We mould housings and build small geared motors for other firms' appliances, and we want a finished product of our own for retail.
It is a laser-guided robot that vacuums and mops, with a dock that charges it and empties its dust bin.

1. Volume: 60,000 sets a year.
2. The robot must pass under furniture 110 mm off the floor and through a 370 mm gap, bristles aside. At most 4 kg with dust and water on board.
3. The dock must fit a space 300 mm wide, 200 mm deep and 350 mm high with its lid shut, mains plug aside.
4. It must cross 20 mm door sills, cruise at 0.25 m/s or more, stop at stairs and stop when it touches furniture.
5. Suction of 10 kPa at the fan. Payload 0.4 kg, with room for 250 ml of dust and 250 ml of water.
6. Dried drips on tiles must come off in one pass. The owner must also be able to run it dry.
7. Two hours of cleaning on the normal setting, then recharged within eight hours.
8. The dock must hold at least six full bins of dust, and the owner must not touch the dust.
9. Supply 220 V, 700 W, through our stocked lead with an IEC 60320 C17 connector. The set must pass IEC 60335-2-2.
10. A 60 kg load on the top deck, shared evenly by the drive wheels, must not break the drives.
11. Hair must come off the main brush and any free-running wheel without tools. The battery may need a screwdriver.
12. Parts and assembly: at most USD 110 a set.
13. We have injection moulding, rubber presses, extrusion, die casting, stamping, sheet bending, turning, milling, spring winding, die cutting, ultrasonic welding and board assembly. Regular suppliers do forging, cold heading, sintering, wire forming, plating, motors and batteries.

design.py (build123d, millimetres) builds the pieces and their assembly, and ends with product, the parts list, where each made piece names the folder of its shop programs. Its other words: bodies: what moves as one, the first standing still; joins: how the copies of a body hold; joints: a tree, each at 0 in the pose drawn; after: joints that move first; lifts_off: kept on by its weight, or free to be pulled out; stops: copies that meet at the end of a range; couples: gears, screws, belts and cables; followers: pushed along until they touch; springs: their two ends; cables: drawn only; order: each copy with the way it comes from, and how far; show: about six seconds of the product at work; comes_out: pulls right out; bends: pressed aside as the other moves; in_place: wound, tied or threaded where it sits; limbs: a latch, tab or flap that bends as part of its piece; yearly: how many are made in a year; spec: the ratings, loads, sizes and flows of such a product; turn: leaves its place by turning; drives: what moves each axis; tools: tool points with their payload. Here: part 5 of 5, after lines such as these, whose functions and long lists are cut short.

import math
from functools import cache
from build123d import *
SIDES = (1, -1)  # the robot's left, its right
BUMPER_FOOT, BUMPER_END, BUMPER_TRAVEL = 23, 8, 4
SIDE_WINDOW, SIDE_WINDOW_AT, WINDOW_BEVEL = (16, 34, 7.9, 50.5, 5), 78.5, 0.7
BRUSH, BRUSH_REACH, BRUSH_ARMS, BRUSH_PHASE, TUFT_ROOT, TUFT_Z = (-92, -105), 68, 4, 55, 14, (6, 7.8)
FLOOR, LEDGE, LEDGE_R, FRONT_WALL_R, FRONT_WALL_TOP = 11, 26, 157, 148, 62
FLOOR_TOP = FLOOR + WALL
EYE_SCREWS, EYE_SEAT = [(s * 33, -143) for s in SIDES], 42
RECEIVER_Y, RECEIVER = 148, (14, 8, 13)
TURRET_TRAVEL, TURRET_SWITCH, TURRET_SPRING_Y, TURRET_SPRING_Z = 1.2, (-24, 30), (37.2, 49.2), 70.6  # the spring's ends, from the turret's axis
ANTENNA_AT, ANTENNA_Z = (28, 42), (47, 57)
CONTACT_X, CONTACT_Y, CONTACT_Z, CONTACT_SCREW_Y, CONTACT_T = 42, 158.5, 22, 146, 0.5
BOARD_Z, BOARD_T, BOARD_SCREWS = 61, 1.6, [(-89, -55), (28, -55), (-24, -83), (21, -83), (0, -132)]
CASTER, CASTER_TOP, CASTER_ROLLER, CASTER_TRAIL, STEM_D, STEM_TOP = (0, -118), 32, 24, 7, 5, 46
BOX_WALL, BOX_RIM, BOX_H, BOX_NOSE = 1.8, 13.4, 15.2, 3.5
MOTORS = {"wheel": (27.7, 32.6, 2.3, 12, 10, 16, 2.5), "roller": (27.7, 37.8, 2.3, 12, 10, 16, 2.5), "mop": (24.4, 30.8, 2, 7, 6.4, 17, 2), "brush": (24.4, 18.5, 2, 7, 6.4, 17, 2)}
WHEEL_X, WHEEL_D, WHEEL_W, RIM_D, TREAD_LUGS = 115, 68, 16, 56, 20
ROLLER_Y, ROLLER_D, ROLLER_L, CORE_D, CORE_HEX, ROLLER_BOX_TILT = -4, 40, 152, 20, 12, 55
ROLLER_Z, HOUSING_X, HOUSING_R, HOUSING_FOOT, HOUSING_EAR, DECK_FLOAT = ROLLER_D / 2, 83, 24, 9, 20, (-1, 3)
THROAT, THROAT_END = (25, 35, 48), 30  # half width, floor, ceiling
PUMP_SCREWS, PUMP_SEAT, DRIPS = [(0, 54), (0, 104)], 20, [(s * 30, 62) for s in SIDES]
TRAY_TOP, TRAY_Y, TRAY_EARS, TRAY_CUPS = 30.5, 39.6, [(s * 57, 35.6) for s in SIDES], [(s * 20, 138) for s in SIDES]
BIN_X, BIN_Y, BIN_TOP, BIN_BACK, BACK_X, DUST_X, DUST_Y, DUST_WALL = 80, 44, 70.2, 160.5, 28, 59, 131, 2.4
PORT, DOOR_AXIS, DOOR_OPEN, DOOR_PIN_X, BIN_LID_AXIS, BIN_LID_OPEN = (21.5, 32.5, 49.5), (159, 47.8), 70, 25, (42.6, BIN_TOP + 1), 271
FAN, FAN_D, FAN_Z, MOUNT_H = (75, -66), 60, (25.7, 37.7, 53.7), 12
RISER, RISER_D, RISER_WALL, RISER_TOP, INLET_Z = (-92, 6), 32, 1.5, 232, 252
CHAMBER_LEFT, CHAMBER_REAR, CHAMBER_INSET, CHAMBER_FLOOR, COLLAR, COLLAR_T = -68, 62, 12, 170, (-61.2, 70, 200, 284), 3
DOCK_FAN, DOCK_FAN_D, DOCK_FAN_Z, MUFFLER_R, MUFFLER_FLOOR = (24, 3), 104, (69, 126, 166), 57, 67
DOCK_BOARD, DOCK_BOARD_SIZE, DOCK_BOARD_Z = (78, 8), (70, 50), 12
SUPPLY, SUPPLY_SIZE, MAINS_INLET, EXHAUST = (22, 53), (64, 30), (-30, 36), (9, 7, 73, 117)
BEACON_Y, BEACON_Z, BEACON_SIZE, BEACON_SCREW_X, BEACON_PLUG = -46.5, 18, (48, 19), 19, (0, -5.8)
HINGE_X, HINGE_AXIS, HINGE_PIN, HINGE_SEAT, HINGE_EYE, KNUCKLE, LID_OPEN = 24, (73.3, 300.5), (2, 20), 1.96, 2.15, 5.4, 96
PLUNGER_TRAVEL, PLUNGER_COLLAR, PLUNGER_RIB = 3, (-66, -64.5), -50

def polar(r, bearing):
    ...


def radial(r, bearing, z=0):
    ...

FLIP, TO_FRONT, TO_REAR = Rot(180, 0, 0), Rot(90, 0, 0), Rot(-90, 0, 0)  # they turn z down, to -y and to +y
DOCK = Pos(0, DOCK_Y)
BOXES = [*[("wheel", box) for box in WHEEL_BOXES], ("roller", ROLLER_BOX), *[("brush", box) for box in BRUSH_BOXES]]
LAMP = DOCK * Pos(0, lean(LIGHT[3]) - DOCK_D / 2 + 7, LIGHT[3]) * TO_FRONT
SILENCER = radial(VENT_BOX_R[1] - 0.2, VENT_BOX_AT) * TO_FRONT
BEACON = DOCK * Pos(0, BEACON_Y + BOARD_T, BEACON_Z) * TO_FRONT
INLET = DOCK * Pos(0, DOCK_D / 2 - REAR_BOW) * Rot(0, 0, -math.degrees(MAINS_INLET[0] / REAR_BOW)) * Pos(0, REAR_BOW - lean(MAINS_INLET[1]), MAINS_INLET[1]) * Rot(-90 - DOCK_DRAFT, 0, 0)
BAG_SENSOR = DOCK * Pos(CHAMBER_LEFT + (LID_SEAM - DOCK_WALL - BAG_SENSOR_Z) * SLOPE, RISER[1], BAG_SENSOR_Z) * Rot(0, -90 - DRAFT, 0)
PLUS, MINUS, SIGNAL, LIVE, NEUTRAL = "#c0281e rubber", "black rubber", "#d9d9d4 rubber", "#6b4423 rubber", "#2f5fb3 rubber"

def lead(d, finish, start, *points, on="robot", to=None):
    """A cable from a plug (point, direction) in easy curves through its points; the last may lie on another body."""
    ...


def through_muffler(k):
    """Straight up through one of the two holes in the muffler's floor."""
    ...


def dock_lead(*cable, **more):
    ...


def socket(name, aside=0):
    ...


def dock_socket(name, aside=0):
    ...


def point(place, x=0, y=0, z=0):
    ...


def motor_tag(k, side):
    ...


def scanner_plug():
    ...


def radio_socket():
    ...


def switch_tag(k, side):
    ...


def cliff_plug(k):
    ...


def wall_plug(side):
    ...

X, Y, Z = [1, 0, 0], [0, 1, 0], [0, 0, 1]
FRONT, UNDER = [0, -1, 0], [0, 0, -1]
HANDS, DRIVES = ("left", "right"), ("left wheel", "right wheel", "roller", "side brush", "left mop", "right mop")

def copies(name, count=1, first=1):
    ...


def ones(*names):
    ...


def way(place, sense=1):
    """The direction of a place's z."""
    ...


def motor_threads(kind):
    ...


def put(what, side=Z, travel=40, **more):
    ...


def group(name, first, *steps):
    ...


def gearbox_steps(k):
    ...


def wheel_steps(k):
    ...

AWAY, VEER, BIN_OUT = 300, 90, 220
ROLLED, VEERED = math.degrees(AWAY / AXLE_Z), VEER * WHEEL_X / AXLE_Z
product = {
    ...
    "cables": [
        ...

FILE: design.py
        lead(1.3, MINUS, socket("left mop", 1), (45, -12, 55), (84, 37, 45), (86, 64, 57), motor_tag(4, 1)),
        lead(1.3, PLUS, socket("right mop", -1), (-76, -30, 71), (-100, 30, 56), (-100, 53, 58), motor_tag(5, 1)),
        lead(1.3, MINUS, socket("right mop", 1), (-80, -29, 71), (-98, 20, 60), (-106, 58, 66), motor_tag(5, -1)),
        # fan, pump, speaker, antenna
        lead(2.8, MINUS, socket("fan"), (60, -105, 53), (66, -102, 49), (FAN[0], FAN[1] - FAN_D / 2, FAN_Z[1] + 5)),
        lead(1, PLUS, socket("pump", -0.75), (-44, -41, 56), (-29, 8, 51), (-37, 46, 24), (-22, 82, 20), (-3, PUMP_SCREWS[1][1] - 8, PUMP_SEAT - 5)),
        lead(1, MINUS, socket("pump", 0.75), (-68, -42, 69), (-56, 11, 54), (-25, 34, 27), (30, 75, 24), (3, PUMP_SCREWS[1][1] - 8, PUMP_SEAT - 5)),
        lead(0.9, PLUS, socket("speaker", -0.6), (48, -73, 34), (51, -65, 32), (74, -48, 20), (FAN[0] - 1, FAN[1] + 8, FLOOR_TOP + 4)),
        lead(0.9, MINUS, socket("speaker", 0.6), (43, -88, 57), (47, -69, 32), (73, -46, 24), (FAN[0] + 1, FAN[1] + 8, FLOOR_TOP + 4)),
        lead(1.1, MINUS, radio_socket(), (16, -106, 67), point(radial(FRONT_WALL_R, sum(ANTENNA_AT) / 2, sum(ANTENNA_Z) / 2))),
        # sensors on the chassis; the receiver's lead has six cores, and branches at its plug to the rear cliff sensors
        lead(1.8, SIGNAL, socket("receiver"), (-58, -32, 71), (-63, 5, 60), (-51, 34, 30), (-10, 126, 26), (-3, 140, 25), (0, RECEIVER_Y - RECEIVER[1] / 2, FLOOR_TOP + 8)),
        *[lead(1.5, SIGNAL, ((s * 5, RECEIVER_Y - RECEIVER[1] / 2, FLOOR_TOP + 8), (0, -1, 0)), (s * 11, 131, 20), (s * 31, 131, 20), cliff_plug(k)) for k, s in enumerate(SIDES, 4)],
        lead(1.8, SIGNAL, socket("obstacle"), (-44, -130, 58), (-40, -134, 49), (-27, -137, 50), (-24, EYE_SCREWS[0][1] + 4, EYE_SEAT + 10)),
        lead(1.5, SIGNAL, socket("left sensors", -2), (41, -130, 61), (39, -124, 45), (37, -117, 36), cliff_plug(1)),
        lead(1.5, SIGNAL, socket("left sensors", 0), (50, -117, 52), cliff_plug(3)),
        lead(1.5, SIGNAL, socket("left sensors", 2), (105, -77, 63), wall_plug(1)),
        lead(1.5, SIGNAL, socket("right sensors", 2), (-40, -109, 38), cliff_plug(0)),
        lead(1.5, SIGNAL, socket("right sensors", 0), (-96, -92, 61), (-103, -72, 39), cliff_plug(2)),
        lead(1.5, SIGNAL, socket("right sensors", -2), (-126, -54, 68), wall_plug(-1)),
        # scanner (four cores in one sleeve) and the top shell's switches: their loops let the shell stand 110 above the chassis while they are plugged in
        lead(2, SIGNAL, socket("scanner"), (-43, -39, 66), (-47, -14, 72), (-79, -10, 67), (-83, 26, 61), scanner_plug()),
        lead(1, SIGNAL, socket("top switches", -3.1), (49, -104, 68), (95, -109, 57), switch_tag(0, 1)),
        lead(1, MINUS, socket("top switches", -1.9), (-2, -58, 71), (53, -110, 66), (94, -101, 52), switch_tag(0, -1)),
        lead(1, SIGNAL, socket("top switches", -0.6), (-43, -38, 69), (-97, 4, 72), switch_tag(2, 1)),
        lead(1, MINUS, socket("top switches", 0.6), (-41, -41, 70), (-47, -18, 70), (-83, 14, 65), (-54, 25, 50), switch_tag(2, -1)),
        lead(1, SIGNAL, socket("top switches", 1.9), (-63, -47, 71), (-110, -55, 67), switch_tag(1, 1)),
        lead(1, MINUS, socket("top switches", 3.1), (-43, -44, 68), (-116, -72, 63), switch_tag(1, -1)),
        # dock: mains in, to the power supply and, through the floor of the muffler, to the fan
        dock_lead(2.2, LIVE, dock_socket("mains", -4), (43, 273, 29), (40, 274, 30), (15, 282, 34), point(INLET, -7, 0, -24)),
        dock_lead(2.2, NEUTRAL, dock_socket("mains", 4), (48, 284, 26), (31, 280, 20), point(INLET, 7, 0, -24)),
        dock_lead(2.2, LIVE, dock_socket("supply in", -4), (62, 278, 28), (-1, 281, 28), point(DOCK * Pos(*SUPPLY, DOCK_BOARD_Z), -28, 2, 9)),
        dock_lead(2.2, NEUTRAL, dock_socket("supply in", 4), (61, 276, 54), point(DOCK * Pos(*SUPPLY, DOCK_BOARD_Z), -28, -2, 9)),
        dock_lead(2.2, LIVE, dock_socket("dock fan", -4), (96, 270, 27), (89, 263, 46), (72, 250, 48), *through_muffler(0), point(DOCK * Pos(*DOCK_FAN), *polar(34, 90), DOCK_FAN_Z[0] + 24)),
        dock_lead(2.2, NEUTRAL, dock_socket("dock fan", 4), (93, 277, 26), (68, 261, 50), *through_muffler(1), (65, 264, 90), point(DOCK * Pos(*DOCK_FAN), *polar(34, 110), DOCK_FAN_Z[0] + 24)),
        # dock: 19 V behind its partition; contacts, beacon, lamp and bag sensor along the front, 6 and more from any mains lead
        dock_lead(1.3, PLUS, dock_socket("supply out", -1.25), (120, 250, 22), (120, 269, 18), (111, 304, 17), (67, 300, 27), point(DOCK * Pos(*SUPPLY, DOCK_BOARD_Z), 28, -2, 9)),
        dock_lead(1.3, MINUS, dock_socket("supply out", 1.25), (119, 245, 23), (122, 268, 14), (109, 306, 14), (71, 305, 29), point(DOCK * Pos(*SUPPLY, DOCK_BOARD_Z), 28, 2, 9)),
        dock_lead(1.3, PLUS, dock_socket("contacts", -1), (29, 197, 10), (-8, 183, 18), (-36, 180, 27), point(DOCK, -CONTACT_X, sum(PLUNGER_COLLAR) / 2, CONTACT_Z + 4.4), to="right contact"),
        dock_lead(1.3, MINUS, dock_socket("contacts", 1), (56, 225, 27), (55, 222, 28), point(DOCK, CONTACT_X, sum(PLUNGER_COLLAR) / 2, CONTACT_Z + 4.4), to="left contact"),
        dock_lead(2, SIGNAL, dock_socket("beacon"), (24, 193, 14), point(BEACON, *BEACON_PLUG, BOARD_T + 7.5)),
        dock_lead(1, PLUS, dock_socket("lamp", -0.75), (73, 225, 30), (72, 222, 34), (25, 176, 192), point(LAMP, -1.25, 0, -2)),
        dock_lead(1, MINUS, dock_socket("lamp", 0.75), (68, 205, 85), (41, 179, 160), (19, 172, 218), point(LAMP, 1.25, 0, -2)),
        dock_lead(1.8, SIGNAL, dock_socket("bag sensor"), (33, 189, 66), (-18, 201, 113), (-67, 230, 165), point(BAG_SENSOR, -8, 0, 2)),
    ],
    "order": [
        # dock
        {"put": ["Dock base-1"]}, put(copies("Foot", 4), UNDER), group("duct cover", "Duct cover-1", put("Tunnel gasket-1", Z, 60)), put("@duct cover", UNDER, 60), put(copies("Duct cover screw", 4), UNDER), put("Mains inlet-1", way(INLET)),
        put(ones("Dock board", "Power supply"), Z, 170), put(copies("Dock board screw", 8), Z, 170),
        group("nozzle", "Nozzle-1", put("Beacon board-1", Y), put(copies("Beacon screw", 2), Y), put("Dock mouth-1", FRONT)), put("@nozzle", FRONT, 60), put("Riser-1", Z, 120),
        group("sleeve", "Dock sleeve-1", put("Light guide-1", Y), put("Lamp-1", Y)), put("@sleeve", Z, 80),
        group("dock fan", "Muffler-1", put("Motor mount-2", Z, 110), put(ones("Dock fan", "Dock fan rotor"), Z, 110), put("Exhaust filter-1", Y)),
        group("chamber", "Bag chamber-1", put("Elbow-1", [-1, 0, 0]), {"put": ["Spout gasket-1"], "path": [[14, 0, 0], [0, 0, 70]]}, put("Bag sensor-1", [-1, 0, 0]), put("Dock fan gasket-1", UNDER), put("@dock fan", UNDER),
              put(copies("Muffler screw", 3), UNDER, 110), put("Fan filter-1", Z, 130), put("Filter cage-1", Z, 130)),
        put("@chamber", Z, 240), put(copies("Post screw", 4), UNDER, 170),
        # the leads of fan, lamp and bag sensor now hang in the base, and are plugged in through its open front
        put(copies("Contact spring", 2), FRONT), put(copies("Contact plunger", 2), FRONT, 50), put("Dock window-1", FRONT, 80), put(copies("Window screw", 2), FRONT), put("Fascia-1", FRONT), put(ones("Bag", "Bag collar"), Z, 130),
        group("dock lid", "Dock lid-1", put("Lid liner-1", UNDER), put("Lid gasket-1", UNDER)), put("@dock lid"),
        *[{"put": [f"Hinge pin-{n}"], "path": [[s * (HINGE_PIN[1] + 1), 0, 0], [0, 12, 0]]} for n, s in enumerate(SIDES, 1)],
        # modules of the robot
        *[step for k in range(len(BOXES)) for step in gearbox_steps(k)], *wheel_steps(0), *wheel_steps(1),
        group("caster roller", "Caster roller-1", put("Caster axle-1", X)), group("caster", "Caster fork-1", put("Caster stem-1", UNDER, 50), put("@caster roller", UNDER)),
        group("deck", "Roller housing-1", put("@roller gearbox", [-1, 0, 0], 60), put(copies("Roller gearbox screw", 2), [-1, 0, 0]), put("Bellows-1", Y)),
        group("idle end", "Roller idle end-1", put("Roller pin-1", X), put(ones("Bearing inner ring", "Bearing outer ring"), X), put("Bearing block-1", X)),
        group("roller", "Roller core-1", put(copies("Roller blade", 2), X, 160), put(copies("Bristle row", 2), X, 160), put("Roller drive end-1", [-1, 0, 0]), put("@idle end", X)),
        group("guard", "Roller guard-1", put("Guard lip-1", UNDER)),
        group("side brush", "Side brush-1", put("Brush arms-1", UNDER), put(copies("Brush tuft", BRUSH_ARMS), UNDER)),
        *[group(f"{hand} mop", f"Mop disc-{n}", put(f"Hook tape-{n}", UNDER), put(f"Mop pad-{n}", UNDER), put(f"Mop spring-{n}"), put(f"Mop sleeve-{n}")) for n, hand in enumerate(HANDS, 1)],
        group("door", "Emptying door-1", put("Door spring-1", X)),
        group("bin lid", "Bin lid-1", put("Bin seal-1", UNDER), put("Filter gasket-1", FRONT), put("Filter-1", UNDER), put("Pre-filter-1", UNDER), put("Filter grille-1", UNDER)),
        group("bin", "Bin-1", put(copies("Tank valve", 2), FRONT), {"put": ["Inlet flap-1"], "path": [[0, 5, 0], [0, 0, 45]]},
              put("@door", Y), put("Bin back-1", Y), put("Latch spring-1"), put("Bin latch-1"),
              put("@bin lid"), put("Tank cover-1"), put("Fill plug-1")),
        group("tray", "Bin tray-1", put(copies("Water spigot", 2))),
        group("main board", "Main board-1", put(["Key switch-1", "Key switch plunger-1"]), put(["Key switch-2", "Key switch plunger-2"])),
        group("duct", "Fan duct-1", put("Duct floor-1", UNDER), put("Fan gasket-1", UNDER), put("Duct gasket-1", Y)),
        group("exhaust", "Exhaust duct-1", put("Exhaust lid-1"), put("Exhaust gasket-1", FRONT), put("Silencer-1", way(SILENCER))),
        group("turret", "Turret guard-1", put("Turret cap-1")),
        group("top", "Top shell-1", put("Turret spring-1", UNDER, 60), put("@turret", UNDER, 90), put(ones("Scanner", "Scanner head", "Scanner pulley", "Scanner belt"), UNDER, 90), put(copies("Scanner screw", 4), UNDER, 60), put("@duct", UNDER, 60),
              put(copies("Duct screw", 3), UNDER, 60), put("@exhaust", UNDER, 60), put(copies("Exhaust screw", 2), UNDER, 60),
              *[put([f"Bump switch-{n}", f"Bump switch lever-{n}"], UNDER, 60) for n in (1, 2)], put(ones("Switch", "Switch lever"), UNDER, 60), put(copies("Switch screw", 3), UNDER, 60)),
        group("bumper", "Bumper-1", put("Front window-1", Y), put("Side window-1", way(radial(0, SIDE_WINDOW_AT) * TO_REAR)), put("Side window-2", way(radial(0, -SIDE_WINDOW_AT) * TO_REAR)), put("Bumper bead-1", FRONT)),
        # robot
        group("robot", "Chassis-1", put("@caster", UNDER, 50), {"put": ["Caster clip-1"], "path": [[0, -7, 0], [0, 0, 30]]},
              put([*copies("Cliff sensor", 6), *copies("Wall sensor", 2), *ones("Dock receiver", "Speaker", "Antenna")], Z, 70), put(copies("Small sensor screw", 9), Z, 70), put("Motor mount-1", Z, 50), put(ones("Fan", "Fan rotor"), Z, 50),
              *[step for n, hand in enumerate(HANDS, 1) for step in (put(f"@{hand} wheel module", Z, 80), put(f"{hand.capitalize()} hood-1", Z, 50), put([f"Switch-{n + 1}", f"Switch lever-{n + 1}"]))],
              put([*copies("Hood screw", 6), *copies("Switch screw", 2, 4)]), put(copies("Arm spring", 2)), put("@deck", Z, 70), put(copies("Deck washer", 4), Z, 60), put(copies("Deck screw", 4), Z, 60),
              *[put(f"@{name} gearbox", Z, 70) for name in DRIVES[3:]], put(copies("Brush gearbox screw", 9), Z, 60),
              put(["Pump-1", "Obstacle sensor-1", *copies("Charge contact", 2)], Z, 70), put([*copies("Pump screw", 2), *copies("Sensor screw", 2), *copies("Contact screw", 2)], Z, 60),
              {"put": [*copies("Drip tube", 2), *ones("Left feed tube", "Right feed tube")], "in_place": "threaded"}, put("@tray", Z, 60), put(copies("Tray screw", 4), Z, 60),
              put("@main board"), put(copies("Board screw", 5)), put("@bin", Y, 130),
              put("@top", Z, 70), put(copies("Shell screw", 6), UNDER, 70), put(copies("Key", 2)), put("Top plate-1"),
              put(copies("Bumper spring", 2), FRONT, 70), put("@bumper", FRONT, 180), put("Bumper strip-1", UNDER), put(copies("Strip screw", 6), UNDER),
              put(copies("Battery pad", 6), UNDER, 60), put("Battery-1", UNDER, 60), put("Battery cover-1", UNDER), put(copies("Cover screw", 4), UNDER),
              {"put": ["@roller"], "turn": {"at": [BOX_NOSE - HOUSING_X - 3, ROLLER_Y, ROLLER_Z], "axis": Y, "angle": 9}, "path": [[7, 0, -1.1], [0, 0, -50]]}, put("@guard", UNDER),
              put("@side brush", UNDER), put("Hub screw-1", UNDER), *[put(f"@{hand} mop", UNDER) for hand in HANDS], put(copies("Mop screw", 2), UNDER)),
        put("@robot", FRONT, 100),
    ],
    "show": [
        {"move": {"dock fan": 1440, "emptying door": DOOR_OPEN, "scanner": 180}, "seconds": 0.8},
        {"move": {"emptying door": 0, "scanner": 360}, "light": True, "seconds": 0.4},
        {"move": {"drive.slide": AWAY, "left wheel": ROLLED, "right wheel": ROLLED, "caster roller": ROLLED * WHEEL_D / CASTER_ROLLER, "roller": 1800, "side brush": 900, "left mop": 720, "right mop": -720, "scanner": 1260, "fan": 2880}, "seconds": 2.2, "steady": True},
        {"move": {"bumper": BUMPER_TRAVEL, "turret": TURRET_TRAVEL, "scanner": 1440}, "seconds": 0.3},
        {"move": {"bumper": 0, "turret": 0, "drive.turn": VEER, "left wheel": ROLLED - VEERED, "right wheel": ROLLED + VEERED, "caster": 90, "roller": 3240, "side brush": 1620, "left mop": 1260, "right mop": -1260, "scanner": 2160, "fan": 5040,
                  "dock lid": LID_OPEN}, "seconds": 1.6},
        {"move": {"drive.turn": 0, "left wheel": ROLLED, "right wheel": ROLLED, "side brush": 2160, "scanner": 2700, "dock lid": 0}, "seconds": 1.2},
        {"move": {"drive.slide": 0, "left wheel": 0, "right wheel": 0, "caster": 180, "scanner": 3420}, "seconds": 1.5},
    ],
    "spec": {"grams": 5900, "volts": 220, "watts": 700, "flows": [
        {"of": "air", "in": [0, ROLLER_Y + HOUSING_R, sum(THROAT[1:]) / 2], "out": [0, DUST_Y - 20, TRAY_TOP + 10], "open": {"inlet flap": 70}, "bore": 8},
        {"of": "air", "in": [0, DUST_Y - 10, TRAY_TOP + 10], "out": point(DOCK, COLLAR[0] + 20, RISER[1], INLET_Z), "open": {"emptying door": DOOR_OPEN}, "bore": 8}]},
}
for kind in MOTORS:
    product["pieces"][f"{kind.capitalize()} motor"]["threads"] = motor_threads(kind)
